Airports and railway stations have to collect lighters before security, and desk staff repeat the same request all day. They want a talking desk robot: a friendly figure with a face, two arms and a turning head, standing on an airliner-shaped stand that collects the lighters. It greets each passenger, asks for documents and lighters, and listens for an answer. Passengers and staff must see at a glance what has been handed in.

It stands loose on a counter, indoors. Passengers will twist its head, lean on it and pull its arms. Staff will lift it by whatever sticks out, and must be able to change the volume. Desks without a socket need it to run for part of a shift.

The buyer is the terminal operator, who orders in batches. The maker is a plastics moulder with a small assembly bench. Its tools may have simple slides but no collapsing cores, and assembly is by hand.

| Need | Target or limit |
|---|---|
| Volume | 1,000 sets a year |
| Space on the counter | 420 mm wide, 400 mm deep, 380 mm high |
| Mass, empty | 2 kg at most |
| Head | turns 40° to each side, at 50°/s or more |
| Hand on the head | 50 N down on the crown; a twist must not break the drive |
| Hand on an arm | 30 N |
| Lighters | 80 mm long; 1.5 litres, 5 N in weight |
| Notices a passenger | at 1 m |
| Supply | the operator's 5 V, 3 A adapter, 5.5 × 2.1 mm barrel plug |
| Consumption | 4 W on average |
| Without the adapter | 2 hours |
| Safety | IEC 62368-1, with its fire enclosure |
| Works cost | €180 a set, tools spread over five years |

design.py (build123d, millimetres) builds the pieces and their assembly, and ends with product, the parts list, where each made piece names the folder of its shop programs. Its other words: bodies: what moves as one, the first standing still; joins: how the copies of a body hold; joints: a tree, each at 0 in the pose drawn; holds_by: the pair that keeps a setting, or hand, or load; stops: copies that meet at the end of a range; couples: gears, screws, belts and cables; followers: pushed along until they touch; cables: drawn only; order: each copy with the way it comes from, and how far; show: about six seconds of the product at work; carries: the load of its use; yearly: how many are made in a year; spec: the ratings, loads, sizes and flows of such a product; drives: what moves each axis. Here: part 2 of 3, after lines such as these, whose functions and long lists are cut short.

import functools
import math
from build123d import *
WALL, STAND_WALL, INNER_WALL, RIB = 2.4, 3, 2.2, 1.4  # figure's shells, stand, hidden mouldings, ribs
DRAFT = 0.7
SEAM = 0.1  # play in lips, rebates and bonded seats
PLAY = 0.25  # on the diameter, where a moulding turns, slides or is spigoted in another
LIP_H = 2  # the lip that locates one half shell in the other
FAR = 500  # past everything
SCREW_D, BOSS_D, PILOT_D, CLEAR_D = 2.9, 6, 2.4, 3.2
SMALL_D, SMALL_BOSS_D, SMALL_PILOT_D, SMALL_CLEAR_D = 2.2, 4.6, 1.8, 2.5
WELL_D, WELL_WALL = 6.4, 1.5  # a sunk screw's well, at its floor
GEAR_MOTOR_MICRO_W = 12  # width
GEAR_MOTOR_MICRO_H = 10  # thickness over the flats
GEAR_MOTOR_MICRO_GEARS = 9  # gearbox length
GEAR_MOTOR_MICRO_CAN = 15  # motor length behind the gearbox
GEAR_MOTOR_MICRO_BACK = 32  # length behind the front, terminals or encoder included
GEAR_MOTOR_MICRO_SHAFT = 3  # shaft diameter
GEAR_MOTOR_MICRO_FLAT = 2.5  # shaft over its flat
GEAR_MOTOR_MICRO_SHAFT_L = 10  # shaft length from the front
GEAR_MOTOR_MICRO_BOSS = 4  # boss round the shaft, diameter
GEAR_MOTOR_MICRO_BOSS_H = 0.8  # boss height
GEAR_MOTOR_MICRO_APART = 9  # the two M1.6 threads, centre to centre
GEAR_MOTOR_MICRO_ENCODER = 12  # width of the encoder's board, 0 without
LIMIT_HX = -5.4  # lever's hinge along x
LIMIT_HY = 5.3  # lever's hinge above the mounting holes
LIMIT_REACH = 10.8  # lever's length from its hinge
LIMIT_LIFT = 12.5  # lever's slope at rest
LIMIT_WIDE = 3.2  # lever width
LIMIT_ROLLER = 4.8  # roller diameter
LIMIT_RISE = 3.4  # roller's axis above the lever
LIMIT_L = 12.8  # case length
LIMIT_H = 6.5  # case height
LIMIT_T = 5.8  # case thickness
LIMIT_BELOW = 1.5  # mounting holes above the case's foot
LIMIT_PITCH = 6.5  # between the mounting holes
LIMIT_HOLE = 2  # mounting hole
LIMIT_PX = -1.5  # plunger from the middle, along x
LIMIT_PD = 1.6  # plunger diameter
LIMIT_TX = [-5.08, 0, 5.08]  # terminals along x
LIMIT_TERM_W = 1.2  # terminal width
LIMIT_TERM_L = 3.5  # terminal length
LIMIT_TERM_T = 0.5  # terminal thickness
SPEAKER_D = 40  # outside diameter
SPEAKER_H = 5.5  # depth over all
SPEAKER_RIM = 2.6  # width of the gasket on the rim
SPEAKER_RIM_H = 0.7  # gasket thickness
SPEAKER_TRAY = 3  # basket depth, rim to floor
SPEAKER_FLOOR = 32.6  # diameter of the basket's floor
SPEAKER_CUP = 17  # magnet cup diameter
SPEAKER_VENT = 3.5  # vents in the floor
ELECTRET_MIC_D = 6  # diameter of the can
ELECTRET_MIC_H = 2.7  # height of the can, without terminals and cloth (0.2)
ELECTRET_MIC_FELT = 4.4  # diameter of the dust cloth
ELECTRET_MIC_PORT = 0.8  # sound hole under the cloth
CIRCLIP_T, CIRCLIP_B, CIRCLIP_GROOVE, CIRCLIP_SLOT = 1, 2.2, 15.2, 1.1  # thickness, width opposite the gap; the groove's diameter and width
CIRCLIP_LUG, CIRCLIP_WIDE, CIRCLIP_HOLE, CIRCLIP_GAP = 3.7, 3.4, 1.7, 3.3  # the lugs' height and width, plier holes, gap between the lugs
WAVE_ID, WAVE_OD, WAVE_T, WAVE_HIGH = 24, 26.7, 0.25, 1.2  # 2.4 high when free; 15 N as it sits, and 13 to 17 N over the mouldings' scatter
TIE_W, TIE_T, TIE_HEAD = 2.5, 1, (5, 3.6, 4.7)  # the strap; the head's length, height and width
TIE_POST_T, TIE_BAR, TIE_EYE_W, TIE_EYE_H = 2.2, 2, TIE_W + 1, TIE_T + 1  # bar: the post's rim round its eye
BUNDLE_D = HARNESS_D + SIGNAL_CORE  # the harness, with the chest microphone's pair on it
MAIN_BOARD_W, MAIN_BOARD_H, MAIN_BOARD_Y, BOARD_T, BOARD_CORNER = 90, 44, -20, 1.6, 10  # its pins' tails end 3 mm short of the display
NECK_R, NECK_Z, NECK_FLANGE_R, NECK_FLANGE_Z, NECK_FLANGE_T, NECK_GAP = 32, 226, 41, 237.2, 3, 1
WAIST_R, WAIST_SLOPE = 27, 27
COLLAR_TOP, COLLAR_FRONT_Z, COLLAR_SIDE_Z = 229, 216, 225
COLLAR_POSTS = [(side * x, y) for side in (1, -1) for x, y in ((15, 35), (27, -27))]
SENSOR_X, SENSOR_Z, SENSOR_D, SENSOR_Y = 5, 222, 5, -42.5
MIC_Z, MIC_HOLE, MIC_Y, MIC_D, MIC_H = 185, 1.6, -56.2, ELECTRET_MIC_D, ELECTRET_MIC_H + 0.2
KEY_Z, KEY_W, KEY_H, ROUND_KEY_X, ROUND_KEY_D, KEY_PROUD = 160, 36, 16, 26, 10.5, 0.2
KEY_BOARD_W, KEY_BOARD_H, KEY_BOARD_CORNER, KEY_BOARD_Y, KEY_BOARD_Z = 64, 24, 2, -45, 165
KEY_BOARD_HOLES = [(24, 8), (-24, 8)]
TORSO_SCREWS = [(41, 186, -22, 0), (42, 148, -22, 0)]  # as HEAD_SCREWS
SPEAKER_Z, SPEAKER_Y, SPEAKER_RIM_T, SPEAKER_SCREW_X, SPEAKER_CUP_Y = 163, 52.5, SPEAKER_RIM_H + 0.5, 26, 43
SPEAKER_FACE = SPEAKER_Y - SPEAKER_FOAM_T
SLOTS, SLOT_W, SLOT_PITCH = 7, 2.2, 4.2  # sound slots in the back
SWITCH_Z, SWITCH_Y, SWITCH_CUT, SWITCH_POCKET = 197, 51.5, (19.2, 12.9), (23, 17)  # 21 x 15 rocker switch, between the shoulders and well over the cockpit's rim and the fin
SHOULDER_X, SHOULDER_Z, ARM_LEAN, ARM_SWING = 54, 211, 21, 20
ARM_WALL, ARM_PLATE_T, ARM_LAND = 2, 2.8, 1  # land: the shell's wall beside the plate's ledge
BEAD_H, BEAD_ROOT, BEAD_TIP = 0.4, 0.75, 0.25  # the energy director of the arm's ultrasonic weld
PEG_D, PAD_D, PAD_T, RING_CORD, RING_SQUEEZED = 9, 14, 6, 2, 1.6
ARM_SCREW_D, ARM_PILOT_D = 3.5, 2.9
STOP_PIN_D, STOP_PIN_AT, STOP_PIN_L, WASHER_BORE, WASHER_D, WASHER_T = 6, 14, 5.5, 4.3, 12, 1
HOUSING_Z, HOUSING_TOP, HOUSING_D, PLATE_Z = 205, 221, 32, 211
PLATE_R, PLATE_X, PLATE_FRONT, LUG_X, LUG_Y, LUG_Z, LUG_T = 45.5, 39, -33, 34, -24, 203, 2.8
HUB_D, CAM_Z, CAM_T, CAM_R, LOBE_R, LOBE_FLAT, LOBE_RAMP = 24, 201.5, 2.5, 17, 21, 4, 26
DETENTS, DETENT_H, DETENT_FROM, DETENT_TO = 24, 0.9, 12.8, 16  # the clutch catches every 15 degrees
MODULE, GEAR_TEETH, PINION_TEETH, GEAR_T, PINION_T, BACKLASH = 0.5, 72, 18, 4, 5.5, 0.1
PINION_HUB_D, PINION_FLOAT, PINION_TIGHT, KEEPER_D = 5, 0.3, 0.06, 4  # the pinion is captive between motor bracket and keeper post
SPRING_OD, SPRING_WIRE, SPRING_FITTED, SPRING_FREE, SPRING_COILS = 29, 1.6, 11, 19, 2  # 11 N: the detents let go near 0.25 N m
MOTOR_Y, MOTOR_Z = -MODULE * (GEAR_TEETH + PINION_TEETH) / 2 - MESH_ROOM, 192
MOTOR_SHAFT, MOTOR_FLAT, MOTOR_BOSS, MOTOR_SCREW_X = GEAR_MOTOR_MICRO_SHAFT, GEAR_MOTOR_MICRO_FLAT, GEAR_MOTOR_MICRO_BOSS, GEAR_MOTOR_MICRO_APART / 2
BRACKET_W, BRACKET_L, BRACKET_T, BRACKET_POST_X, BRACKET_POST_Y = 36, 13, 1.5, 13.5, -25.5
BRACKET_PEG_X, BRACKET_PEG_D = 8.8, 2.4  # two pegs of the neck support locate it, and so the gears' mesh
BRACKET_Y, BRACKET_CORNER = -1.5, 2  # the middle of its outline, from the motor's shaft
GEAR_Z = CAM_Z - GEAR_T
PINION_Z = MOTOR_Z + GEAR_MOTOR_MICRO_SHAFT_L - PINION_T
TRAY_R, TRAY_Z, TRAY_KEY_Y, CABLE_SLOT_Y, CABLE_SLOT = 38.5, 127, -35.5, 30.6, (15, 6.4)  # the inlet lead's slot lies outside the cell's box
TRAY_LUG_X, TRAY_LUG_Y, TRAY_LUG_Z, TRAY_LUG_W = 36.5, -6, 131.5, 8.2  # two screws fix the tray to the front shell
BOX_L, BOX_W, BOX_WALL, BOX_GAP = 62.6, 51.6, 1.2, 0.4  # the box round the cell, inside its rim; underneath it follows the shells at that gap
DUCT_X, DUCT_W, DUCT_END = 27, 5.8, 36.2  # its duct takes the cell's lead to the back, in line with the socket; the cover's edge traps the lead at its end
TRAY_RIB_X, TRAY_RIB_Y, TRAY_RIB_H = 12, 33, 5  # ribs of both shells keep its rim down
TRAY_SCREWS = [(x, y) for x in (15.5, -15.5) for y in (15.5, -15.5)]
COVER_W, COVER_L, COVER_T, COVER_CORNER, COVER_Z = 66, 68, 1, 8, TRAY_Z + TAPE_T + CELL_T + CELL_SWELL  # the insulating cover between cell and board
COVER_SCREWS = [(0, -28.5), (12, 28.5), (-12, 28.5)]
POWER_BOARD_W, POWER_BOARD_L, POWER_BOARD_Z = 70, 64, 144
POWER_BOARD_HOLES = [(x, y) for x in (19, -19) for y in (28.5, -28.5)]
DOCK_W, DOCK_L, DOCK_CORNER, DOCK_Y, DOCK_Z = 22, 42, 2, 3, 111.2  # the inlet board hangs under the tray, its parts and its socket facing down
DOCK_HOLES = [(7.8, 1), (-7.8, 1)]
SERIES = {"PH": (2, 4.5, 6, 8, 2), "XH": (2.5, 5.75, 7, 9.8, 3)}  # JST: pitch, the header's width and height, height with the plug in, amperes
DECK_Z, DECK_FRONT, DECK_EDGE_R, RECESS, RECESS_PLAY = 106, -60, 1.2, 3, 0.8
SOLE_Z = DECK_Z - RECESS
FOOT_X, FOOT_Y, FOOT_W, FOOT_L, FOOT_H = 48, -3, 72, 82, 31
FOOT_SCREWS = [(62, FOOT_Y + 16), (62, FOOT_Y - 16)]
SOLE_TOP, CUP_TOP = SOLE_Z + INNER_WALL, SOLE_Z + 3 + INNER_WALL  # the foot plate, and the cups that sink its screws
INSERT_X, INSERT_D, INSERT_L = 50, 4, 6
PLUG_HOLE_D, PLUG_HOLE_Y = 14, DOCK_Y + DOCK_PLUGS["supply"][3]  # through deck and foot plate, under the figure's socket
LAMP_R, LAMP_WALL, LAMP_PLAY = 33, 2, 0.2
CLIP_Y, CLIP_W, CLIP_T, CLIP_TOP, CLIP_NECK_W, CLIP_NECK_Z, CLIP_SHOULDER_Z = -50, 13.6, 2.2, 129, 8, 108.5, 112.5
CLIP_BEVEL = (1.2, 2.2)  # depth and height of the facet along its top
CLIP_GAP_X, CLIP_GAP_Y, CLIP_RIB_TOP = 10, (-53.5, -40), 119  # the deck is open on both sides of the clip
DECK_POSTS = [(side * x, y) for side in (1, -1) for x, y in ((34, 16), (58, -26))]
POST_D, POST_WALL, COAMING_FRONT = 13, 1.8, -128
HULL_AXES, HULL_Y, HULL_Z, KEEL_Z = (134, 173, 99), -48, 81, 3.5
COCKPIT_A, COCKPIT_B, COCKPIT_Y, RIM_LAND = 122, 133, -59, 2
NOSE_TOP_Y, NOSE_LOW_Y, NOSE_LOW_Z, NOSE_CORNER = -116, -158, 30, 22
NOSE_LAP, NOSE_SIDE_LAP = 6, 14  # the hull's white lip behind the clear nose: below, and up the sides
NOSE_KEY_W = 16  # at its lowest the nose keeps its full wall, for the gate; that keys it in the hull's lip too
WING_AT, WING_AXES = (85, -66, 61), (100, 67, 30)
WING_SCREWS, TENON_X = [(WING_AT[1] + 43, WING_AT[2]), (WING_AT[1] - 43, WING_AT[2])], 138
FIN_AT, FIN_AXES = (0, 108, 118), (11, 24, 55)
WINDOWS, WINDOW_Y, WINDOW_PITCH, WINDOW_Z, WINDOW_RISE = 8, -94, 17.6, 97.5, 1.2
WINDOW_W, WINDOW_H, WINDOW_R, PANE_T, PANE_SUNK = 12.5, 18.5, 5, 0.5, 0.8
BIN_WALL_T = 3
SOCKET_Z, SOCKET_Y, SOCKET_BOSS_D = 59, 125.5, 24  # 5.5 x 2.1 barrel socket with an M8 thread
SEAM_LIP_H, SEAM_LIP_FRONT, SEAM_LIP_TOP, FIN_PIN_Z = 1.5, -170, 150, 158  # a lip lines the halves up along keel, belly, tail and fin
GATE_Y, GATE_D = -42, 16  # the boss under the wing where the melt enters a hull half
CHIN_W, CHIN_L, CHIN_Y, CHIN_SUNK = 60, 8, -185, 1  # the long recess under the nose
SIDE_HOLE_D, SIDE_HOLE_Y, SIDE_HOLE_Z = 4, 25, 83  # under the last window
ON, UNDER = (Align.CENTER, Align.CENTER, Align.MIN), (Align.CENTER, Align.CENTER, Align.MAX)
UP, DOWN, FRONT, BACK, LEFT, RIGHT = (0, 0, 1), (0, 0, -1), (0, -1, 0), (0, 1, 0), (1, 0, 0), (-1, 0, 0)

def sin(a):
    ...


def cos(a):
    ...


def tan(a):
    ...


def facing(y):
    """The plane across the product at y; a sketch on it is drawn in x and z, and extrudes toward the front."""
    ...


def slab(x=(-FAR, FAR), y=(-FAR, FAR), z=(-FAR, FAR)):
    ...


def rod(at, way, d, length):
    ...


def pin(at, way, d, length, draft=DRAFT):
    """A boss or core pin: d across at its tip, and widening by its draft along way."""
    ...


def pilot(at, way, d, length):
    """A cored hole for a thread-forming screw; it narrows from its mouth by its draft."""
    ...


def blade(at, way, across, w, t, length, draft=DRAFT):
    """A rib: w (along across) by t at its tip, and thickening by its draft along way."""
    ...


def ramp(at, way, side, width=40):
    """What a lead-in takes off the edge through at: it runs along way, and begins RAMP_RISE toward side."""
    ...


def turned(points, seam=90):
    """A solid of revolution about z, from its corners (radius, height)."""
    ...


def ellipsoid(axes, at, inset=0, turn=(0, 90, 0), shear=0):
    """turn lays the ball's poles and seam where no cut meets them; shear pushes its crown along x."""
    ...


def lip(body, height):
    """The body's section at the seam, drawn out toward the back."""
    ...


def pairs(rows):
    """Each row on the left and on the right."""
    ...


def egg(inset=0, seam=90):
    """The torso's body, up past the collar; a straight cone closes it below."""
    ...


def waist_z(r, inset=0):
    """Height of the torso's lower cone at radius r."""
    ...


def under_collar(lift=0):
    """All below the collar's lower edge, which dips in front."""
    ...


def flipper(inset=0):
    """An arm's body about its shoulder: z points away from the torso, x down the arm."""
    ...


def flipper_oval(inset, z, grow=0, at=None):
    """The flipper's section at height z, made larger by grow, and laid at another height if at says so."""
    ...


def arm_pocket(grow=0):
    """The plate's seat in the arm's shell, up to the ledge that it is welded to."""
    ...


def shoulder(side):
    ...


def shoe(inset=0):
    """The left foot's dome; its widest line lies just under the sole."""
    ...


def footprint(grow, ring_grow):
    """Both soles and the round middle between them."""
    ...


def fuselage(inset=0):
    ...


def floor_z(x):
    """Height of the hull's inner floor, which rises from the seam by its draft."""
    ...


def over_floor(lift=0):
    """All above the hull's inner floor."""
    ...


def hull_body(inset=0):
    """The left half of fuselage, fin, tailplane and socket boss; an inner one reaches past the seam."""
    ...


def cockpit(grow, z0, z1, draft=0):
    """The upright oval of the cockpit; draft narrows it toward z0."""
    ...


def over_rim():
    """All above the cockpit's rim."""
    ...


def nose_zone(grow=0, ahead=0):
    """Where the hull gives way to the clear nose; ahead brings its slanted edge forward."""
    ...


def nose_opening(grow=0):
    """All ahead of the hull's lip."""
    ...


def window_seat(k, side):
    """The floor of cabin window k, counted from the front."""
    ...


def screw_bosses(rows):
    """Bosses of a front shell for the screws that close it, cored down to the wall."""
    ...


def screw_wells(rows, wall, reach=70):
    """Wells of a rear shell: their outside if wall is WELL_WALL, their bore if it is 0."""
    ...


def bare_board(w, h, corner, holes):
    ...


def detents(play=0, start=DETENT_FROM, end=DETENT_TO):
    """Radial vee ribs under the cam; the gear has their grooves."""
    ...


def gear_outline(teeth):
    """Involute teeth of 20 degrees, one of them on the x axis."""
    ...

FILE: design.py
def make_yaw_gear():
    with BuildPart() as gear:
        with BuildSketch(Plane.XY.offset(GEAR_Z)):
            add(gear_outline(GEAR_TEETH))
        extrude(amount=GEAR_T)
        add(pin((0, 0, GEAR_Z), UP, HUB_D + PLAY, GEAR_T), mode=Mode.SUBTRACT)
        add(detents(0.03, HUB_D / 2 - 1, DETENT_TO + PLAY), mode=Mode.SUBTRACT)
    return gear.part


def make_pinion():
    hub = PINION_Z - MOTOR_Z - BRACKET_T - PINION_FLOAT
    with BuildPart() as pinion:
        with BuildSketch():
            add(gear_outline(PINION_TEETH))
        extrude(amount=PINION_T)
        add(pin((0, 0, -hub), UP, PINION_HUB_D, hub))
        with BuildSketch(Plane.XY.offset(-hub)):  # D bore for the N20's shaft: the flat drives, and a light press takes up the play
            Circle((MOTOR_SHAFT - PINION_TIGHT) / 2)
            with Locations((0, MOTOR_FLAT - MOTOR_SHAFT / 2)):
                Rectangle(MOTOR_SHAFT, MOTOR_SHAFT, align=(Align.CENTER, Align.MIN), mode=Mode.SUBTRACT)
        extrude(amount=hub + PINION_T, mode=Mode.SUBTRACT)
        with Locations((0, 0, -hub)):  # lead-in
            Cone(MOTOR_SHAFT / 2 + 0.3, MOTOR_SHAFT / 2 - 0.7, 1, align=ON, mode=Mode.SUBTRACT)
    return pinion.part


def make_clutch_spring():
    with BuildPart() as spring:
        Cylinder(SPRING_OD / 2, SPRING_FITTED, align=ON)
        Hole(SPRING_OD / 2 - SPRING_WIRE)
    return spring.part


def bracket_holes():
    """x, y and diameter, from the motor's shaft: for its boss and screws, the pegs and the bracket's own screws."""
    y = BRACKET_POST_Y - MOTOR_Y
    return [(0, 0, MOTOR_BOSS + 0.1), *pairs([(MOTOR_SCREW_X, 0, 1.8), (BRACKET_PEG_X, y, BRACKET_PEG_D + 0.1), (BRACKET_POST_X, y, CLEAR_D)])]


def make_motor_bracket():
    with BuildPart() as bracket:
        with BuildSketch():
            with Locations((0, BRACKET_Y)):
                RectangleRounded(BRACKET_W, BRACKET_L, BRACKET_CORNER)
            for x, y, d in bracket_holes():
                with Locations((x, y)):
                    Circle(d / 2, mode=Mode.SUBTRACT)
        extrude(amount=BRACKET_T)
    return bracket.part


# ---------------------------------------------------------------- torso


def make_collar():
    plate_top = PLATE_Z + WALL
    with BuildPart() as collar:
        add(egg())
        add(slab(z=(0, COLLAR_TOP)), mode=Mode.INTERSECT)
        fillet(collar.edges().group_by(Axis.Z)[-1], 1.2)
        add(under_collar(SEAM), mode=Mode.SUBTRACT)
        add(egg(WALL) & slab(z=(0, COLLAR_TOP - INNER_WALL)), mode=Mode.SUBTRACT)
        add(rod((0, 0, NECK_Z - 2), UP, 2 * (NECK_R + NECK_GAP), 10), mode=Mode.SUBTRACT)
        for x, y in COLLAR_POSTS:
            add(pin((x, y, plate_top), UP, BOSS_D, COLLAR_TOP - INNER_WALL - plate_top))
            add(pilot((x, y, plate_top), UP, PILOT_D, COLLAR_TOP - INNER_WALL - plate_top), mode=Mode.SUBTRACT)
        add([rod((x, SENSOR_Y, SENSOR_Z), FRONT, SENSOR_D + 2 * SEAM, 10) for x in (SENSOR_X, -SENSOR_X)], mode=Mode.SUBTRACT)
    return collar.part


def key_prisms(grow, draft=0):
    with BuildPart() as prisms:
        with BuildSketch(facing(-40)):
            with Locations((0, KEY_Z)):
                SlotOverall(KEY_W + 2 * grow, KEY_H + 2 * grow)
            with Locations((ROUND_KEY_X, KEY_Z), (-ROUND_KEY_X, KEY_Z)):
                Circle(ROUND_KEY_D / 2 + grow)
        extrude(amount=30, taper=draft)
    return prisms.part


def torso_openings(grow=0):
    """The waist, and at each shoulder the peg's bore and the stop pin's slot: the seam halves them all."""
    reach = STOP_PIN_AT * sin(ARM_SWING) + STOP_PIN_D / 2
    slot = slab(x=(STOP_PIN_AT * cos(ARM_SWING) - STOP_PIN_D / 2 - 0.2 - grow, STOP_PIN_AT + STOP_PIN_D / 2 + 0.2 + grow), y=(-reach - grow, reach + grow), z=(-9, -1))
    bore = Solid.make_cylinder((PEG_D + PLAY) / 2 + grow, 10, Plane((0, 0, -9), x_dir=(1, 1, 0)))
    return [Solid.make_cylinder(WAIST_R + grow, 20, Plane((0, 0, SOLE_Z), x_dir=(1, 1, 0))), *[cut.moved(shoulder(side)) for side in (1, -1) for cut in (bore, slot)]]


def shoulder_pads(way):
    """Flats inside the wall for the friction rings, which ride up a ramp from the seam."""
    pad = blade((0, 0, -PAD_T / 2), way, LEFT, PAD_D, PAD_T, 30) - ramp((0, 0, -PAD_T), way, UP)
    return [pad.moved(shoulder(1)), pad.moved(shoulder(1)).mirror(Plane.YZ)]


def tray_ribs(way):
    """They ride over the tray's rim, and keep its skirt down in the waist."""
    y, z = way[1] * TRAY_RIB_Y, TRAY_Z + SEAM
    return [blade((x, y, z + TRAY_RIB_H / 2), way, UP, TRAY_RIB_H, RIB, 16) - ramp((x, y, z), way, UP) for x in (TRAY_RIB_X, -TRAY_RIB_X)]


def shoulder_rings(grow=0):
    """Rings outside the wall that the arms lie on."""
    return [Solid.make_cylinder(PAD_D / 2 - 0.5 + grow, 4, Plane((0, 0, -4), x_dir=(1, 1, 0))).moved(shoulder(side)) for side in (1, -1)]


def torso_lip(grow=0):
    """The front shell's lip, or with grow the rear shell's rebate; it stops below the shoulders."""
    return lip(egg(WALL / 2 - grow), LIP_H + 2 * grow) & slab(z=(0, SHOULDER_Z - 21 + grow))


def make_front_torso_shell():
    inside = screw_bosses(TORSO_SCREWS + [(LUG_X, LUG_Z, LUG_Y, 0), (TRAY_LUG_X, TRAY_LUG_Z, TRAY_LUG_Y, 0)]) + shoulder_pads(FRONT) + tray_ribs(FRONT)
    inside += [pin((x, KEY_BOARD_Y, KEY_BOARD_Z + z), FRONT, SMALL_BOSS_D, 20) - pilot((x, KEY_BOARD_Y, KEY_BOARD_Z + z), FRONT, SMALL_PILOT_D, 20) for x, z in KEY_BOARD_HOLES]
    inside += [pin((0, MIC_Y + MIC_H, MIC_Z), FRONT, MIC_D + 2.6, 10) - rod((0, MIC_Y, MIC_Z), BACK, MIC_D + 2 * SEAM, MIC_H)]
    inside += [blade((0, TRAY_KEY_Y - 0.3, TRAY_Z - 1.5), FRONT, UP, 5, RIB, 15)]  # clocks the tray
    with BuildPart() as shell:
        add([egg(), *shoulder_rings()])
        add(slab(y=(-FAR, 0)), mode=Mode.INTERSECT)
        add(torso_lip())
        add(egg(WALL) - inside, mode=Mode.SUBTRACT)
        add(under_collar(), mode=Mode.INTERSECT)
        add(torso_openings(), mode=Mode.SUBTRACT)
        add(key_prisms(0.2), mode=Mode.SUBTRACT)
        add(rod((0, MIC_Y + 1, MIC_Z), FRONT, MIC_HOLE, 10), mode=Mode.SUBTRACT)
    return shell.part


def switch_pocket(wall):
    return blade((0, SWITCH_Y - wall, SWITCH_Z), BACK, LEFT, SWITCH_POCKET[0] + 2 * wall, SWITCH_POCKET[1] + 2 * wall, 16, 1.5)


def make_rear_torso_shell():
    """All its details are."""
    seat = (0, SPEAKER_Y, SPEAKER_Z)
    inside = screw_wells(TORSO_SCREWS, WELL_WALL) + shoulder_pads(BACK) + tray_ribs(BACK) + [switch_pocket(2)]
    inside += [pin((0, SPEAKER_FACE - SPEAKER_RIM_T, SPEAKER_Z), BACK, SPEAKER_D + 2.6, 14) - rod(seat, FRONT, SPEAKER_D + 0.3, 4) - pin(seat, BACK, SPEAKER_D - 4, 12, -DRAFT)]
    inside += [pin((x, SPEAKER_CUP_Y, SPEAKER_Z), BACK, SMALL_BOSS_D, 15) - pilot((x, SPEAKER_CUP_Y, SPEAKER_Z), BACK, SMALL_PILOT_D, 15) for x in (SPEAKER_SCREW_X, -SPEAKER_SCREW_X)]
    for z, side in ((PLATE_Z - 2 * SEAM, DOWN), (PLATE_Z + WALL + 2 * SEAM, UP)):  # a slot with a lead-in takes the neck support's rear edge
        inside += [blade((0, PLATE_R - 4.5, z + side[2] * RIB / 2), BACK, LEFT, 24, RIB, 13) - ramp((0, PLATE_R - 4.5, z), BACK, side)]
    with BuildPart() as shell:
        add([egg(0, -90), *shoulder_rings()])
        add(slab(y=(0, FAR)), mode=Mode.INTERSECT)
        add(torso_lip(SEAM) - screw_wells(TORSO_SCREWS, WELL_WALL), mode=Mode.SUBTRACT)
        add(egg(WALL, -90) - inside, mode=Mode.SUBTRACT)
        add(slab(z=(0, COLLAR_SIDE_Z)), mode=Mode.INTERSECT)
        add(screw_wells(TORSO_SCREWS, WELL_WALL, 0))
        add(screw_wells(TORSO_SCREWS, 0), mode=Mode.SUBTRACT)
        add([rod((x, y, z), BACK, CLEAR_D, 6) for x, z, y, _ in pairs(TORSO_SCREWS)], mode=Mode.SUBTRACT)
        add(torso_openings(), mode=Mode.SUBTRACT)
        add(switch_pocket(0), mode=Mode.SUBTRACT)
        with BuildSketch(facing(SWITCH_Y + 1)):
            with Locations((0, SWITCH_Z)):
                Rectangle(*SWITCH_CUT)
        extrude(amount=4, mode=Mode.SUBTRACT)
        with BuildSketch(facing(SPEAKER_Y)):
            for k in range(SLOTS):
                up = (k - (SLOTS - 1) / 2) * SLOT_PITCH
                with Locations((0, SPEAKER_Z + up)):
                    SlotOverall(2 * math.sqrt((SPEAKER_D / 2 - 4) ** 2 - up**2), SLOT_W)
        extrude(amount=-15, mode=Mode.SUBTRACT)
    return shell.part


def make_key_panel():
    """Three touch keys on one flange, which is bonded behind the belly."""
    with BuildPart() as panel:
        with BuildSketch(facing(-40)):
            with Locations((0, KEY_Z)):
                SlotOverall(2 * ROUND_KEY_X + ROUND_KEY_D + 6, KEY_H + 3.8)
        extrude(amount=30, taper=DRAFT)
        add(egg(WALL + 0.03), mode=Mode.INTERSECT)
        add(key_prisms(0.15, DRAFT) & egg(-KEY_PROUD))
        add(egg(WALL + 1.4), mode=Mode.SUBTRACT)
        add(key_prisms(-1.3, DRAFT) & egg(1.6), mode=Mode.SUBTRACT)
    return panel.part


def make_key_board():
    return bare_board(KEY_BOARD_W, KEY_BOARD_H, KEY_BOARD_CORNER, KEY_BOARD_HOLES)


def make_power_board():
    return bare_board(POWER_BOARD_W, POWER_BOARD_L, BOARD_CORNER, POWER_BOARD_HOLES)


def make_inlet_board():
    return bare_board(DOCK_W, DOCK_L, DOCK_CORNER, DOCK_HOLES)


def cover_holes():
    """x, y and diameter: for its screws, and round the power board's posts."""
    return [(x, y, SMALL_CLEAR_D) for x, y in COVER_SCREWS] + [(x, y, SMALL_BOSS_D + 0.8) for x, y in POWER_BOARD_HOLES]


def make_cell_cover():
    """The lid of the cell's box."""
    with BuildPart() as cover:
        with BuildSketch():
            RectangleRounded(COVER_W, COVER_L, COVER_CORNER)
            for x, y, d in cover_holes():
                with Locations((x, y)):
                    Circle(d / 2, mode=Mode.SUBTRACT)
        extrude(amount=COVER_T)
    return cover.part


def make_speaker_cup():
    """An open ring that presses the speaker's rim on its foam: it has no floor, so the whole torso is the speaker's back volume. z = 0 lies on the bosses.."""
    depth, bore = SPEAKER_FACE - SPEAKER_RIM_T - SPEAKER_CUP_Y, SPEAKER_D / 2 - INNER_WALL
    with BuildPart() as cup:
        with BuildSketch():
            Circle(SPEAKER_D / 2 + 0.3)
            SlotCenterToCenter(2 * SPEAKER_SCREW_X, 8)
            with Locations((SPEAKER_SCREW_X, 0), (-SPEAKER_SCREW_X, 0)):
                Circle(SMALL_CLEAR_D / 2, mode=Mode.SUBTRACT)
            Circle(bore, mode=Mode.SUBTRACT)
        extrude(amount=-2)
        add(turned([(bore, 0), (SPEAKER_D / 2, 0), (SPEAKER_D / 2 - 0.2, depth), (bore + 0.2, depth)]))
    return cup.part


def cell_box(wall):
    """The cell's box with the duct for its lead: the outside if wall is BOX_WALL, the room if it is 0."""
    with BuildPart() as box:
        with BuildSketch(Plane.XY.offset(COVER_Z)):
            Rectangle(BOX_L + 2 * wall, BOX_W + 2 * wall)
            with Locations((DUCT_X, 0)):
                Rectangle(DUCT_W + 2 * wall, DUCT_END + wall, align=(Align.CENTER, Align.MIN))
        extrude(amount=TRAY_Z - COVER_Z - (INNER_WALL if wall else 0), taper=-DRAFT if wall else DRAFT)
        add(egg(WALL + BOX_GAP + BOX_WALL - wall), mode=Mode.INTERSECT)
    return box.part


def make_chassis_tray():
    """It carries cell and boards, and is fixed in the torso by its lugs, its skirt and the shells' ribs."""
    under, inner, foot, lug_top = TRAY_Z - INNER_WALL, LAMP_R - LAMP_WALL, CUP_TOP, TRAY_LUG_Z + 3
    with BuildPart() as tray:
        add(turned([(0, TRAY_Z), (0, under), (inner - 0.1, under), (inner, waist_z(inner, WALL)), (LAMP_R, waist_z(LAMP_R, WALL)), (LAMP_R + 0.1, under), (TRAY_R, under), (TRAY_R, TRAY_Z)]))
        add(cell_box(BOX_WALL))
        add(cell_box(0), mode=Mode.SUBTRACT)
        for x, y in TRAY_SCREWS:
            add(pin((x, y, foot), UP, BOSS_D, under - foot))
            add(pilot((x, y, foot), UP, PILOT_D, under - foot), mode=Mode.SUBTRACT)
        for places, tip, way, root in ((POWER_BOARD_HOLES, POWER_BOARD_Z, DOWN, TRAY_Z), (COVER_SCREWS, COVER_Z, DOWN, TRAY_Z), ([(x, DOCK_Y + y) for x, y in DOCK_HOLES], DOCK_Z, UP, under)):
            add([pin((x, y, tip), way, SMALL_BOSS_D, abs(tip - root)) for x, y in places])
            add([pilot((x, y, tip), way, SMALL_PILOT_D, 7) for x, y in places], mode=Mode.SUBTRACT)
        for x in (TRAY_LUG_X, -TRAY_LUG_X):  # forked lugs
            add(blade((x, TRAY_LUG_Y + LUG_T / 2, lug_top), DOWN, LEFT, TRAY_LUG_W, LUG_T - 2 * 3 * tan(DRAFT), lug_top - TRAY_Z))
            with BuildSketch(facing(TRAY_LUG_Y + LUG_T + 1)):
                with Locations((x, TRAY_LUG_Z + 3)):
                    SlotCenterToCenter(6, SCREW_D + SEAM, rotation=90)
            extrude(amount=LUG_T + 2, mode=Mode.SUBTRACT)
        with BuildSketch(Plane.XY.offset(TRAY_Z)):
            with Locations((0, CABLE_SLOT_Y)):
                SlotOverall(*CABLE_SLOT)
            with Locations((0, TRAY_KEY_Y)):
                Rectangle(RIB + 0.4, 6, align=(Align.CENTER, Align.MAX))
        extrude(amount=-INNER_WALL, mode=Mode.SUBTRACT)
        add(blade((0, CABLE_SLOT_Y, under), DOWN, LEFT, CABLE_SLOT[0] + 1, CABLE_SLOT[1], under - CUP_TOP), mode=Mode.SUBTRACT)  # the skirt is open under the slot
    return tray.part


def make_arm_shell():
    with BuildPart() as arm:
        add(flipper())
        add(slab(z=(0, FAR)), mode=Mode.INTERSECT)
        add(flipper(ARM_WALL) & slab(z=(ARM_PLATE_T, FAR)), mode=Mode.SUBTRACT)
        add(arm_pocket(), mode=Mode.SUBTRACT)
    return arm.part


def make_arm_plate():
    """The arm's inner face, welded to the ledge in its shell."""
    peg, inset = PAD_T + RING_SQUEEZED, (ARM_LAND + ARM_WALL) / 2
    flanks = [Solid.make_loft([flipper_oval(inset, ARM_PLATE_T, side * wide / 2, ARM_PLATE_T + up) for wide, up in ((BEAD_ROOT, 0), (BEAD_TIP, BEAD_H))], ruled=True) for side in (1, -1)]
    with BuildPart() as plate:
        add(arm_pocket(-SEAM / 2))
        add(flanks[0] - flanks[1])  # the energy director
        add(pin((0, 0, 0), DOWN, PEG_D, peg, -0.55))
        add(pin((STOP_PIN_AT, 0, -STOP_PIN_L), UP, STOP_PIN_D - 0.06, STOP_PIN_L))
        add(pilot((0, 0, -peg), UP, ARM_PILOT_D, peg + ARM_PLATE_T), mode=Mode.SUBTRACT)
        add(pilot((STOP_PIN_AT, 0, -STOP_PIN_L), UP, PILOT_D, STOP_PIN_L), mode=Mode.SUBTRACT)  # cored against sink
    return plate.part


# ---------------------------------------------------------------- feet


def make_lamp_ring():
    """The glowing pedestal between foot plate and belly."""
    inner = LAMP_R - LAMP_WALL
    with BuildPart() as ring:
        add(turned([(inner, SOLE_TOP), (LAMP_R, SOLE_TOP), (LAMP_R - 0.2, waist_z(LAMP_R - 0.2) - LAMP_PLAY), (inner - 0.2, waist_z(inner - 0.2) - LAMP_PLAY)]))
    return ring.part


def make_foot_plate():
    screws = TRAY_SCREWS + pairs(FOOT_SCREWS)
    with BuildPart() as plate:
        with BuildSketch(Plane.XY.offset(SOLE_Z)):
            add(footprint(-INNER_WALL - 0.3, 0))
        extrude(amount=INNER_WALL)
        with BuildSketch(Plane.XY.offset(SOLE_TOP)):  # centres the lamp ring
            Circle(LAMP_R - LAMP_WALL - 0.15)
            Circle(LAMP_R - LAMP_WALL - 0.15 - RIB, mode=Mode.SUBTRACT)
        extrude(amount=1.5)
        for x, y in screws:
            add(pin((x, y, CUP_TOP), DOWN, WELL_D + 2 * WELL_WALL, CUP_TOP - SOLE_TOP, 2))
            add(pin((x, y, CUP_TOP - INNER_WALL), DOWN, WELL_D, 4, 2), mode=Mode.SUBTRACT)
            add(rod((x, y, SOLE_Z), UP, CLEAR_D, 8), mode=Mode.SUBTRACT)
        for x in (INSERT_X, -INSERT_X):  # M3 inserts
            add(pin((x, FOOT_Y, SOLE_Z + INSERT_L + 1), DOWN, 2 * INSERT_D, INSERT_L + 1 - INNER_WALL))
            add(rod((x, FOOT_Y, SOLE_Z), UP, INSERT_D, INSERT_L + 1), mode=Mode.SUBTRACT)
        add(rod((0, PLUG_HOLE_Y, SOLE_Z), UP, PLUG_HOLE_D, 4), mode=Mode.SUBTRACT)
    return plate.part


@functools.cache
def make_left_foot():
    bosses = [pin((x, y, CUP_TOP), UP, BOSS_D, 30) - pilot((x, y, CUP_TOP), UP, PILOT_D, 30) for x, y in FOOT_SCREWS]
    with BuildPart() as foot:
        add(shoe())
        add(slab(z=(SOLE_Z, FAR)), mode=Mode.INTERSECT)
        add(shoe(INNER_WALL) - bosses, mode=Mode.SUBTRACT)
        add(egg(-0.3), mode=Mode.SUBTRACT)
        add(pin((0, 0, SOLE_Z - 1), UP, 2 * LAMP_R + 0.4, 25, 1), mode=Mode.SUBTRACT)
    return foot.part


def mirrored(left):
    with BuildPart() as right:
        add(left)
        mirror(about=Plane.YZ, mode=Mode.REPLACE)
    return right.part


def make_right_foot():
    return mirrored(make_left_foot())


# ---------------------------------------------------------------- stand


def clip_gaps():
    """The openings on both sides of the deck's clip, which narrow it to its neck."""
    corners = [(CLIP_NECK_W / 2 - 0.1, DECK_Z - WALL - 1), (CLIP_NECK_W / 2, CLIP_NECK_Z), (CLIP_W / 2 + 0.1, CLIP_SHOULDER_Z), (CLIP_GAP_X, CLIP_SHOULDER_Z), (CLIP_GAP_X + 0.2, DECK_Z - WALL - 1)]
    return [Solid.extrude(Face(Wire.make_polygon([(side * x, CLIP_GAP_Y[0], z) for x, z in corners])), (0, CLIP_GAP_Y[1] - CLIP_GAP_Y[0], 0)) for side in (1, -1)]


def post_hollows(grow=0):
    """The inside of the deck's four posts, less the screw boss that stands in each."""
    hollows = []
    for x, y in DECK_POSTS:
        floor = floor_z(x) + WALL - grow
        hollows.append(pin((x, y, floor), UP, POST_D - 2 * POST_WALL + 2 * grow, SOLE_Z + 1 - floor) - pin((x, y, floor + 9), DOWN, BOSS_D - 2 * grow, 10))
    return hollows


def bin_mouth():
    """All ahead of the deck's rounded front edge."""
    with BuildPart() as mouth:
        with BuildSketch(Plane.YZ) as side:
            Polygon((-FAR, 0), (DECK_FRONT, 0), (DECK_FRONT, DECK_Z), (DECK_FRONT + 2 * DECK_EDGE_R, DECK_Z + SEAM), (DECK_FRONT + 2 * DECK_EDGE_R, DECK_Z + 1), (-FAR, DECK_Z + 1), align=None)
            fillet(side.vertices().sort_by_distance((DECK_FRONT, DECK_Z))[0], DECK_EDGE_R)
        extrude(amount=FAR, both=True)
    return mouth.part


def make_deck():
    """The cockpit's floor and side, with the recess for the feet and the clip between them."""
    under, top = DECK_Z - WALL, 160
    with BuildPart() as deck:
        add(cockpit(-0.2, under, top, 0.6))
        add(cockpit(-0.2 - WALL, DECK_Z, top + 1, 0.6), mode=Mode.SUBTRACT)
        add(cockpit(-0.2 - WALL, under - 1, top + 1, 0.6) & bin_mouth(), mode=Mode.SUBTRACT)
        add([over_rim(), blade((0, -FAR / 2, under - 1), UP, LEFT, FAR, FAR + 2 * COAMING_FRONT, top - under + 2, 2)], mode=Mode.SUBTRACT)
        extrude(footprint(RECESS_PLAY + WALL, RECESS_PLAY + WALL).moved(Pos(0, 0, SOLE_Z - WALL)), RECESS, UP)
        for x, y in DECK_POSTS:
            add(pin((x, y, KEEL_Z), UP, POST_D, SOLE_Z - WALL - KEEL_Z) & over_floor())
        with Locations((0, DECK_FRONT + BIN_WALL_T + 0.3 + RIB / 2, under)):  # backs the bin wall
            Box(2 * COCKPIT_A - 12, RIB, 3, align=UNDER)
        extrude(footprint(RECESS_PLAY, RECESS_PLAY).moved(Pos(0, 0, SOLE_Z)), RECESS + 1, UP, mode=Mode.SUBTRACT)
        add(post_hollows(), mode=Mode.SUBTRACT)
        add([pilot((x, y, KEEL_Z), UP, PILOT_D, 20) for x, y in DECK_POSTS], mode=Mode.SUBTRACT)
        add(blade((0, CLIP_Y, CLIP_TOP), DOWN, LEFT, CLIP_W - 0.6, CLIP_T, CLIP_TOP - DECK_Z))
        with BuildSketch(Plane.YZ):
            with Locations((CLIP_Y - CLIP_T / 2, CLIP_TOP)):
                Polygon((CLIP_BEVEL[0], 0), (-CLIP_BEVEL[0], 0), (-CLIP_BEVEL[0], -2 * CLIP_BEVEL[1]), align=None)
        extrude(amount=CLIP_W, both=True, mode=Mode.SUBTRACT)
        add(blade((0, CLIP_Y + 3.5, CLIP_RIB_TOP), DOWN, BACK, 6, RIB, CLIP_RIB_TOP - DECK_Z))
        add(clip_gaps(), mode=Mode.SUBTRACT)
        with Locations((0, 0, SOLE_Z)):
            with Locations((INSERT_X, FOOT_Y), (-INSERT_X, FOOT_Y)):
                Cylinder(1.7, 10, mode=Mode.SUBTRACT)
            with Locations((0, PLUG_HOLE_Y)):
                Cylinder(PLUG_HOLE_D / 2, 10, mode=Mode.SUBTRACT)
    return deck.part


def make_bin_wall():
    """A flat sheet to the hull's inner section; drawn in x and height, with its rear face on z = 0."""
    share = math.sqrt(1 - ((DECK_FRONT - HULL_Y) / (HULL_AXES[1] - STAND_WALL)) ** 2)
    a, c = ((v - STAND_WALL) * share - 0.4 for v in HULL_AXES[::2])
    top = DECK_Z - WALL - 0.5
    with BuildPart() as wall:
        with BuildSketch():
            with Locations((0, HULL_Z)):
                Ellipse(a, c)
            Polygon((0, floor_z(0) + SEAM), (a + 1, floor_z(a + 1) + SEAM), (a + 1, top), (-a - 1, top), (-a - 1, floor_z(a + 1) + SEAM), align=None, mode=Mode.INTERSECT)
        extrude(amount=BIN_WALL_T)
    return wall.part


def tenons(wall, start=110):
    """The hull's sunk wing screws: the outside if wall is WELL_WALL, the bore if it is 0."""
    tip = TENON_X - INNER_WALL * (1 - wall / WELL_WALL)
    return [pin((tip, y, z), RIGHT, WELL_D + 2 * wall, tip - start) for y, z in WING_SCREWS]

def gate_boss(inset):
    return pin((TENON_X - inset, GATE_Y, WING_AT[2]), RIGHT, GATE_D - 2 * inset, 14 + inset, 2)


def keel_holes():
    """For the deck's screws."""
    return [rod((x, y, 0), UP, CLEAR_D, 8) for x, y in DECK_POSTS if x > 0]


def chin_recess():
    """All under the floor of the recess, on both sides of the seam."""
    with BuildPart() as recess:
        with BuildSketch(Plane.XY.offset(NOSE_LOW_Z)):
            with Locations((0, CHIN_Y)):
                SlotOverall(CHIN_W, CHIN_L)
        extrude(amount=-2 * NOSE_LOW_Z, taper=-1)
        add(fuselage(CHIN_SUNK), mode=Mode.SUBTRACT)
    return recess.part


def nose_key(grow=0):
    return slab(x=(-NOSE_KEY_W / 2 - grow, NOSE_KEY_W / 2 + grow), z=(0, NOSE_LOW_Z + 2 * NOSE_LAP))


@functools.cache
def hull_half():
    """What both halves have, as the left one."""
    ribs = [blade((HULL_AXES[0] - 12, y, HULL_Z), LEFT, UP, 40, RIB + 0.2, 15) for y in (DECK_FRONT - 1.2, DECK_FRONT + BIN_WALL_T + 1.2)]  # slot for the bin wall
    ribs += [pin((0, FIN_AT[1], FIN_PIN_Z), LEFT, BOSS_D, 12) - rod((0, FIN_AT[1], FIN_PIN_Z), LEFT, 3 + 1.5 * SEAM, 12)]  # dowel boss in the fin
    with BuildPart() as hull:
        add([hull_body(), *tenons(WELL_WALL), gate_boss(0)])
        add([hull_body(STAND_WALL) - ribs, gate_boss(STAND_WALL)], mode=Mode.SUBTRACT)
        add([over_rim(), cockpit(0, DECK_Z + 2, 200)], mode=Mode.SUBTRACT)
        add(nose_opening(), mode=Mode.SUBTRACT)
        add(nose_zone() - fuselage(STAND_WALL / 2), mode=Mode.SUBTRACT)  # rebate for the nose
        add(nose_zone() & nose_key(2 * SEAM), mode=Mode.SUBTRACT)
        add(tenons(0), mode=Mode.SUBTRACT)
        add([rod((TENON_X, y, z), RIGHT, CLEAR_D, 4) for y, z in WING_SCREWS], mode=Mode.SUBTRACT)
        add([*keel_holes(), chin_recess(), rod((HULL_AXES[0], SIDE_HOLE_Y, SIDE_HOLE_Z), RIGHT, SIDE_HOLE_D, 25)], mode=Mode.SUBTRACT)
        add(Solid.make_cylinder(4 + SEAM, 10, Plane((0, SOCKET_Y + 1, SOCKET_Z), x_dir=RIGHT, z_dir=FRONT)), mode=Mode.SUBTRACT)
        with BuildPart(mode=Mode.PRIVATE) as recess:
            for up, more in ((0, SEAM), (2, SEAM + 1)):
                with BuildSketch(Plane.XY.offset(up)):
                    RectangleRounded(WINDOW_W + 2 * more, WINDOW_H + 2 * more, WINDOW_R + more)
            loft(ruled=True)
        add([recess.part.moved(window_seat(k, 1).location) for k in range(WINDOWS)], mode=Mode.SUBTRACT)
    return hull.part


def seam_prism(inset, grow=0):
    """The hull's section at the seam, drawn out into the right half, where the lip runs; it leaves the socket's boss out."""
    section = hull_body(inset).intersect(Face.make_rect(FAR * 2, FAR * 2, Plane.YZ)).faces()[0]
    reach = slab(y=(SEAM_LIP_FRONT - grow, FAR), z=(0, SOCKET_Z - SOCKET_BOSS_D / 2 - 2 + grow)) + slab(y=(FIN_AT[1], FAR), z=(SOCKET_Z + SOCKET_BOSS_D / 2 + 2 - grow, SEAM_LIP_TOP + grow))
    return Solid.extrude(section, (-SEAM_LIP_H - 2 * grow, 0, 0)) & reach


def make_left_hull():
    with BuildPart() as hull:
        add(hull_half())
        add(seam_prism(STAND_WALL / 2) - seam_prism(STAND_WALL, SEAM))  # lip
    return hull.part


def make_right_hull():
    with BuildPart() as hull:
        add(mirrored(hull_half()))
        add(seam_prism(STAND_WALL / 2 - SEAM, SEAM), mode=Mode.SUBTRACT)  # rebate
    return hull.part


@functools.cache
def nose_ball(inset):
    return ellipsoid(HULL_AXES, (0, HULL_Y, HULL_Z), inset)


def make_nose():
    with BuildPart() as nose:
        add(nose_zone(-SEAM))
        add(nose_ball(0), mode=Mode.INTERSECT)
        add(nose_ball(STAND_WALL), mode=Mode.SUBTRACT)
        add(nose_ball(STAND_WALL / 2 - 0.03) - nose_opening(-2 * SEAM) - nose_key(), mode=Mode.SUBTRACT)  # laps over the hull's lip
        add([over_rim(), cockpit(0, DECK_Z + 2, 200)], mode=Mode.SUBTRACT)
    return nose.part


@functools.cache
def make_left_wing():
    bosses = [pin((TENON_X, y, z), LEFT, BOSS_D, 40) - pilot((TENON_X, y, z), LEFT, PILOT_D, 40) for y, z in WING_SCREWS]
    with BuildPart() as wing:
        add(ellipsoid(WING_AXES, WING_AT))
        add(ellipsoid(WING_AXES, WING_AT, STAND_WALL) - bosses, mode=Mode.SUBTRACT)
        add(fuselage(-SEAM), mode=Mode.SUBTRACT)
    return wing.part


def make_right_wing():
    return mirrored(make_left_wing())


def make_window_pane():
    with BuildPart() as pane:
        with BuildSketch():
            RectangleRounded(WINDOW_W, WINDOW_H, WINDOW_R)
        extrude(amount=PANE_T)
    return pane.part


# ---------------------------------------------------------------- bought parts, all


def make_screw(d, length, head_d, head_h, point):
    """A pan head screw with a cross recess; z = 0 bears on the work."""
    with BuildPart() as screw:
        with BuildSketch(Plane.XZ):
            Polygon((0, -length), (d / 2 - min(point, 0.4 * d), -length), (d / 2, point - length), (d / 2, 0), (head_d / 2, 0), (head_d / 2, 0.55 * head_h), (head_d / 3, head_h), (0, head_h), align=None)
        revolve(axis=Axis.Z)
        with BuildSketch(Plane.XY.offset(head_h)):
            Rectangle(0.5 * head_d, 0.12 * head_d)
            Rectangle(0.12 * head_d, 0.5 * head_d)
        extrude(amount=-0.55 * head_h, mode=Mode.SUBTRACT)
    return screw.part


def make_tapping_screw(d, length):
    return make_screw(d, length, 1.9 * d, 0.83 * d, 0.8 * d)


def make_ring(bore, outside, height, edge=0, align=ON):
    with BuildPart() as ring:
        Cylinder(outside / 2, height, align=align)
        Hole(bore / 2)
        if edge:
            chamfer(ring.edges().filter_by(GeomType.CIRCLE), edge)
    return ring.part


def make_block(length, width, height, edge=0):
    with BuildPart() as block:
        Box(length, width, height, align=ON)
        if edge:
            fillet(block.edges().filter_by(Axis.X), edge)
    return block.part


def make_puck(d, height):
    with BuildPart() as puck:
        Cylinder(d / 2, height, align=ON)
    return puck.part


def make_friction_ring():
    with BuildPart() as ring:
        Torus((PEG_D + RING_CORD) / 2, RING_CORD / 2)
    return ring.part


def make_sensor():
    """An infrared emitter and receiver on one small board, whose face lies on z = 0."""
    with BuildPart() as sensor:
        Box(17, 7, 1, align=UNDER)
        with Locations((SENSOR_X, 0), (-SENSOR_X, 0)):
            Cylinder(SENSOR_D / 2, 5.4, align=ON)
        fillet(sensor.edges().group_by(Axis.Z)[-1], 1.6)
    return sensor.part


def make_lamp():
    with BuildPart() as led:
        Cylinder(2.5, 8.6, align=ON)
        fillet(led.edges().group_by(Axis.Z)[-1], 2.35)
        Cylinder(2.9, 1, align=ON)
        Box(3, 0.5, 4, align=UNDER)
    return led.part


def make_power_switch():
    with BuildPart() as switch:
        Box(19, 12.7, 11, align=UNDER)
        Box(7.8, 4.8, 17.1, align=UNDER)
        Box(21, 15, 2, align=ON)
        with BuildSketch(Plane.XZ):
            Polygon((-8.3, 2), (8.3, 2), (8.3, 5.1), (0, 3.1), (-8.3, 3.1), align=None)
        extrude(amount=5, both=True)
    return switch.part


def make_supply_socket():
    with BuildPart() as socket:
        add(turned([(0, -13), (3.25, -13), (3.25, -8), (4, -8), (4, 0), (5, 0), (5, 2), (2.85, 2), (2.85, -7), (1, -7), (1, 0.5), (0, 0.5)]))
    return socket.part


def make_nut(d, flats, height):
    with BuildPart() as nut:
        with BuildSketch():
            RegularPolygon(flats / 2, 6, major_radius=False)
            Circle(d / 2, mode=Mode.SUBTRACT)
        extrude(amount=height)
    return nut.part


def make_pad():
    with BuildPart() as pad:
        Cone(5, 6, KEEL_Z, align=UNDER)
    return pad.part


def make_circlip():
    inner, across = CIRCLIP_GROOVE / 2, CIRCLIP_GAP / 2 + CIRCLIP_WIDE / 2
    with BuildPart() as ring:
        with BuildSketch() as flat:
            with Locations((0, 0.2 * CIRCLIP_B)):
                Circle(inner + 0.8 * CIRCLIP_B)  # off centre: the ring thins towards its lugs
            with Locations((-across, -0.6 * inner), (across, -0.6 * inner)):
                Rectangle(CIRCLIP_WIDE, inner + CIRCLIP_LUG, align=(Align.CENTER, Align.MAX))
            Circle(inner + CIRCLIP_LUG, mode=Mode.INTERSECT)
            Circle(inner, mode=Mode.SUBTRACT)
            Rectangle(CIRCLIP_GAP, inner + 2 * CIRCLIP_LUG, align=(Align.CENTER, Align.MAX), mode=Mode.SUBTRACT)
            fillet(flat.vertices(), 0.15 * CIRCLIP_B)
            down = math.sqrt((inner + CIRCLIP_LUG - CIRCLIP_HOLE) ** 2 - across**2)
            with Locations((-across, -down), (across, -down)):
                Circle(CIRCLIP_HOLE / 2, mode=Mode.SUBTRACT)  # for the pliers
        extrude(amount=CIRCLIP_T)
    return ring.part


def make_wave_washer():
    wave = (WAVE_HIGH - WAVE_T) / 2
    edges = [Edge.make_spline([(d / 2 * cos(a), d / 2 * sin(a), wave + wave * cos(3 * a)) for a in range(0, 360, 10)], periodic=True) for d in (WAVE_ID, WAVE_OD)]
    with BuildPart() as washer:
        extrude(Face.make_surface_from_curves(*edges), amount=WAVE_T, dir=UP)
    return washer.part


def make_cable_tie():
    """Drawn tight round the bundle, which runs along z, and round its post's bar; the tail is cut off."""
    with BuildPart() as tie:
        with BuildSketch():
            for strap, mode in ((TIE_T, Mode.ADD), (0, Mode.SUBTRACT)):
                r, half = BUNDLE_D / 2 + strap, TIE_POST_T / 2 + SEAM + strap
                Circle(r, mode=mode)
                Polygon((0, r), (0, -r), (r + TIE_BAR, -half), (r + TIE_BAR, half), align=None, mode=mode)
        extrude(amount=TIE_W / 2, both=True)
        with Locations((0, BUNDLE_D / 2 + SEAM + TIE_HEAD[1] / 2)):
            Box(*TIE_HEAD)
    return tie.part


def make_plug(series, poles):
    """A JST header with its keyed plug in it, standing on the board at z = 0."""
    pitch, width, header, height, _ = SERIES[series]
    length = pitch * (poles + 1)
    with BuildPart() as plug:
        Box(length - 0.1, width, header, align=ON)
        Box(length - 1.2, width - 1.3, height, align=ON)
        with Locations((0, 0, height - 1)):
            Box(length - 0.2, width - 0.9, 1, align=ON)
    return plug.part


def make_gear_motor_micro_motor():
    end = -GEAR_MOTOR_MICRO_GEARS - GEAR_MOTOR_MICRO_CAN
    top = Align.CENTER, Align.CENTER, Align.MAX
    with BuildPart() as motor:
        Box(GEAR_MOTOR_MICRO_W, GEAR_MOTOR_MICRO_H, 1.5, align=top)  # front plate
        with Locations((0, 0, -GEAR_MOTOR_MICRO_GEARS + 1)):
            Box(GEAR_MOTOR_MICRO_W, GEAR_MOTOR_MICRO_H, 1, align=top)
        with Locations((GEAR_MOTOR_MICRO_W / 2 - 1.1, 1.1 - GEAR_MOTOR_MICRO_H / 2, -0.5), (1.1 - GEAR_MOTOR_MICRO_W / 2, GEAR_MOTOR_MICRO_H / 2 - 1.1, -0.5)):
            Cylinder(1, GEAR_MOTOR_MICRO_GEARS - 1, align=top)  # posts between the plates
        with Locations((-1.8, -1.8, 0.8 - GEAR_MOTOR_MICRO_GEARS)):
            Cylinder(2.9, 3.2, align=(Align.CENTER, Align.CENTER, Align.MIN))  # a middle gear
        Cylinder(GEAR_MOTOR_MICRO_BOSS / 2, GEAR_MOTOR_MICRO_BOSS_H, align=(Align.CENTER, Align.CENTER, Align.MIN))
        Cylinder(GEAR_MOTOR_MICRO_SHAFT / 2 + 0.03, 4, mode=Mode.SUBTRACT)
        with Locations((-GEAR_MOTOR_MICRO_APART / 2, 0, 0), (GEAR_MOTOR_MICRO_APART / 2, 0, 0)):
            Cylinder(0.8, 4, mode=Mode.SUBTRACT)
        with BuildSketch(Plane.XY.offset(-GEAR_MOTOR_MICRO_GEARS)):
            Circle(GEAR_MOTOR_MICRO_W / 2)
            Rectangle(GEAR_MOTOR_MICRO_W + 1, GEAR_MOTOR_MICRO_H, mode=Mode.INTERSECT)
        extrude(amount=-GEAR_MOTOR_MICRO_CAN)
        with Locations((0, 0, end)):
            Cylinder(2.5, 1, align=top)  # rear bearing
        with Locations((-4, 0, end), (4, 0, end)):
            Box(0.4, 1.8, 3, align=top)  # terminals
        if GEAR_MOTOR_MICRO_ENCODER:
            with Locations((0, 0, end - 2)):
                Box(GEAR_MOTOR_MICRO_ENCODER, GEAR_MOTOR_MICRO_H, 1, align=top)
                Cylinder(0.5, 4, align=top)
            with Locations((0, 0, -GEAR_MOTOR_MICRO_BACK)):
                Cylinder(3.8, 3, align=(Align.CENTER, Align.CENTER, Align.MIN))  # magnet on the motor's rear shaft
    return motor.part


def make_gear_motor_micro_shaft():
    with BuildPart() as shaft:
        with Locations((0, 0, -4.5)):
            Cylinder(GEAR_MOTOR_MICRO_SHAFT / 2, GEAR_MOTOR_MICRO_SHAFT_L + 4.5, align=(Align.CENTER, Align.CENTER, Align.MIN))
        with Locations((0, GEAR_MOTOR_MICRO_FLAT - GEAR_MOTOR_MICRO_SHAFT / 2, GEAR_MOTOR_MICRO_BOSS_H + 0.2)):
            Box(GEAR_MOTOR_MICRO_SHAFT, GEAR_MOTOR_MICRO_SHAFT, GEAR_MOTOR_MICRO_SHAFT_L, align=(Align.CENTER, Align.MIN, Align.MIN), mode=Mode.SUBTRACT)
        with BuildSketch(Plane.XY.offset(-4.5)):
            Circle(3.3)
            with PolarLocations(3.5, 22):
                Rectangle(0.9, 0.5)  # teeth of the last gear
        extrude(amount=2.8)
    return shaft.part


def make_limit_case():
    top = LIMIT_H - LIMIT_BELOW
    with BuildPart() as case:
        with Locations((0, top - LIMIT_H / 2, LIMIT_T / 2)):
            Box(LIMIT_L, LIMIT_H, LIMIT_T)
        chamfer(case.edges().filter_by(Axis.Z), 0.4)
        with Locations((-LIMIT_PITCH / 2, 0, LIMIT_T / 2), (LIMIT_PITCH / 2, 0, LIMIT_T / 2)):
            Cylinder(LIMIT_HOLE / 2, LIMIT_T, mode=Mode.SUBTRACT)
        with Locations((LIMIT_PX, top - 1.4, LIMIT_T / 2)):
            Box(LIMIT_PD + 0.9, 2.8, LIMIT_PD + 0.1, mode=Mode.SUBTRACT)  # the plunger's guide
        with Locations((LIMIT_HX, LIMIT_HY, LIMIT_T / 2)):
            Cylinder(0.65, LIMIT_WIDE + 0.2, mode=Mode.SUBTRACT)  # groove for the lever's hinge
        with BuildSketch(Plane.XY.offset(LIMIT_T - 1.2)):
            with Locations((0, top - LIMIT_H / 2)):
                Rectangle(LIMIT_L, LIMIT_H)
                Rectangle(LIMIT_L - 0.4, LIMIT_H - 0.4, mode=Mode.SUBTRACT)
        extrude(amount=0.15, mode=Mode.SUBTRACT)  # joint of case and cover
    return case.part


def make_limit_lever():
    under = (LIMIT_PX - LIMIT_HX) * tan(LIMIT_LIFT) + LIMIT_HY  # the lever's height over the plunger
    foot = LIMIT_H - LIMIT_BELOW - 1
    with BuildPart() as lever:
        with Locations(Location((LIMIT_HX, LIMIT_HY, LIMIT_T / 2), (0, 0, LIMIT_LIFT))):
            Cylinder(0.6, LIMIT_WIDE)  # rolled end, the hinge
            with Locations((LIMIT_REACH / 2, 0, 0)):
                Box(LIMIT_REACH, 0.3, LIMIT_WIDE)
            with Locations((LIMIT_REACH, LIMIT_RISE / 2 + 0.3, LIMIT_WIDE / 2 - 0.15), (LIMIT_REACH, LIMIT_RISE / 2 + 0.3, 0.15 - LIMIT_WIDE / 2)):
                Box(2, LIMIT_RISE + 0.9, 0.3)  # ears
            with Locations((LIMIT_REACH, LIMIT_RISE, 0)):
                Cylinder(LIMIT_ROLLER / 2, LIMIT_WIDE - 0.6)
                Cylinder(0.6, LIMIT_WIDE + 0.4)
        with Locations(Location((LIMIT_PX, (under - 0.1 + foot) / 2, LIMIT_T / 2), (90, 0, 0))):
            Cylinder(LIMIT_PD / 2, under - 0.1 - foot)  # the plunger, which follows the lever
    return lever.part


def make_limit_terminals():
    with BuildPart() as tabs:
        with Locations(*[(x, -LIMIT_BELOW - LIMIT_TERM_L / 2, LIMIT_T / 2) for x in LIMIT_TX]):
            Box(LIMIT_TERM_T, LIMIT_TERM_L, LIMIT_TERM_W)
    return tabs.part


def make_speaker_basket():
    a, b, g = SPEAKER_D / 2 - SPEAKER_RIM - 0.8, SPEAKER_FLOOR / 2, -SPEAKER_RIM_H
    with BuildPart() as basket:
        with BuildSketch(Plane.XZ):  # 0.5 mm sheet, pressed to a tray with a flat rim
            with BuildLine():
                Polyline((0, -SPEAKER_TRAY), (b, -SPEAKER_TRAY), (a, g), (SPEAKER_D / 2, g), (SPEAKER_D / 2, g - 0.5), (a + 0.5, g - 0.5), (b + 0.4, -SPEAKER_TRAY - 0.5), (0, -SPEAKER_TRAY - 0.5), close=True)
            make_face()
        revolve(axis=Axis.Z)
        with PolarLocations((SPEAKER_CUP + SPEAKER_FLOOR) / 4, 6):
            Cylinder(SPEAKER_VENT / 2, 100, mode=Mode.SUBTRACT)
        with Locations((0, 0, -SPEAKER_H)):
            Cylinder(SPEAKER_CUP / 2, SPEAKER_H - SPEAKER_TRAY, align=(Align.CENTER, Align.CENTER, Align.MIN))  # the magnet in its cup
        fillet(basket.edges().group_by(Axis.Z)[0], 0.5)
    return basket.part


def make_speaker_cone():
    a, g, c = SPEAKER_D / 2 - SPEAKER_RIM, -SPEAKER_RIM_H, SPEAKER_CUP * 0.36
    roll, low = 0.07 * SPEAKER_D, -SPEAKER_TRAY + 0.6
    with BuildPart() as cone:
        with BuildSketch(Plane.XZ):  # rim, roll, cone and dome: one curve drawn twice, 0.25 mm apart
            with BuildLine():
                for up in (0, 0.25):
                    Line((a - 0.02, g + up), (a - 0.8, g + up))
                    ThreePointArc((a - 0.8, g + up), (a - 0.8 - roll / 2, g + up + 0.1 * roll), (a - 0.8 - roll, g + up))
                    Line((a - 0.8 - roll, g + up), (c, low + up))
                    ThreePointArc((c, low + up), (c / 2, low + up + 0.19 * c), (0, low + up + 0.25 * c))
                Line((a - 0.02, g), (a - 0.02, g + 0.25))
                Line((0, low + 0.25 * c), (0, low + 0.25 * c + 0.25))
            make_face()
        revolve(axis=Axis.Z)
    return cone.part


def make_speaker_gasket():
    with BuildPart() as gasket:
        Cylinder(SPEAKER_D / 2, SPEAKER_RIM_H, align=(Align.CENTER, Align.CENTER, Align.MAX))
        Cylinder(SPEAKER_D / 2 - SPEAKER_RIM, SPEAKER_RIM_H, align=(Align.CENTER, Align.CENTER, Align.MAX), mode=Mode.SUBTRACT)
    return gasket.part


def make_speaker_terminals():
    wide = (SPEAKER_FLOOR - SPEAKER_CUP) / 2 - 0.6
    with BuildPart() as terminals:
        with Locations((0, -(SPEAKER_FLOOR + SPEAKER_CUP) / 4, -SPEAKER_TRAY - 0.5)):
            Box(SPEAKER_CUP * 0.38, wide, 0.6, align=(Align.CENTER, Align.CENTER, Align.MAX))
        with Locations((-SPEAKER_CUP * 0.1, -(SPEAKER_FLOOR + SPEAKER_CUP) / 4, -SPEAKER_TRAY - 1.1), (SPEAKER_CUP * 0.1, -(SPEAKER_FLOOR + SPEAKER_CUP) / 4, -SPEAKER_TRAY - 1.1)):
            Cylinder(min(wide, SPEAKER_CUP * 0.2) * 0.4, 0.2, align=(Align.CENTER, Align.CENTER, Align.MAX))  # solder
    return terminals.part


def make_electret_mic_can():
    with BuildPart() as can:
        Cylinder(ELECTRET_MIC_D / 2, ELECTRET_MIC_H, align=(Align.CENTER, Align.CENTER, Align.MIN))
        fillet(can.edges().group_by(Axis.Z)[-1], 0.25)
        fillet(can.edges().group_by(Axis.Z)[0], 0.15)  # the edge is rolled over the board
        Cylinder(ELECTRET_MIC_D / 2 - 0.6, 0.2, align=(Align.CENTER, Align.CENTER, Align.MIN), mode=Mode.SUBTRACT)
        with Locations((0, 0, 0.2)):
            Cylinder(ELECTRET_MIC_D / 2 - 0.2, ELECTRET_MIC_H - 0.4, align=(Align.CENTER, Align.CENTER, Align.MIN), mode=Mode.SUBTRACT)
        with Locations((0, 0, ELECTRET_MIC_H)):
            Cylinder(ELECTRET_MIC_PORT / 2, 1, mode=Mode.SUBTRACT)
    return can.part


def make_electret_mic_cloth():
    with BuildPart() as cloth:
        with Locations((0, 0, ELECTRET_MIC_H)):
            Cylinder(ELECTRET_MIC_FELT / 2, 0.2, align=(Align.CENTER, Align.CENTER, Align.MIN))
    return cloth.part


def make_electret_mic_board():
    with BuildPart() as board:
        with Locations((0, 0, 0.2)):
            Cylinder(ELECTRET_MIC_D / 2 - 0.2, 0.4, align=(Align.CENTER, Align.CENTER, Align.MIN))
    return board.part
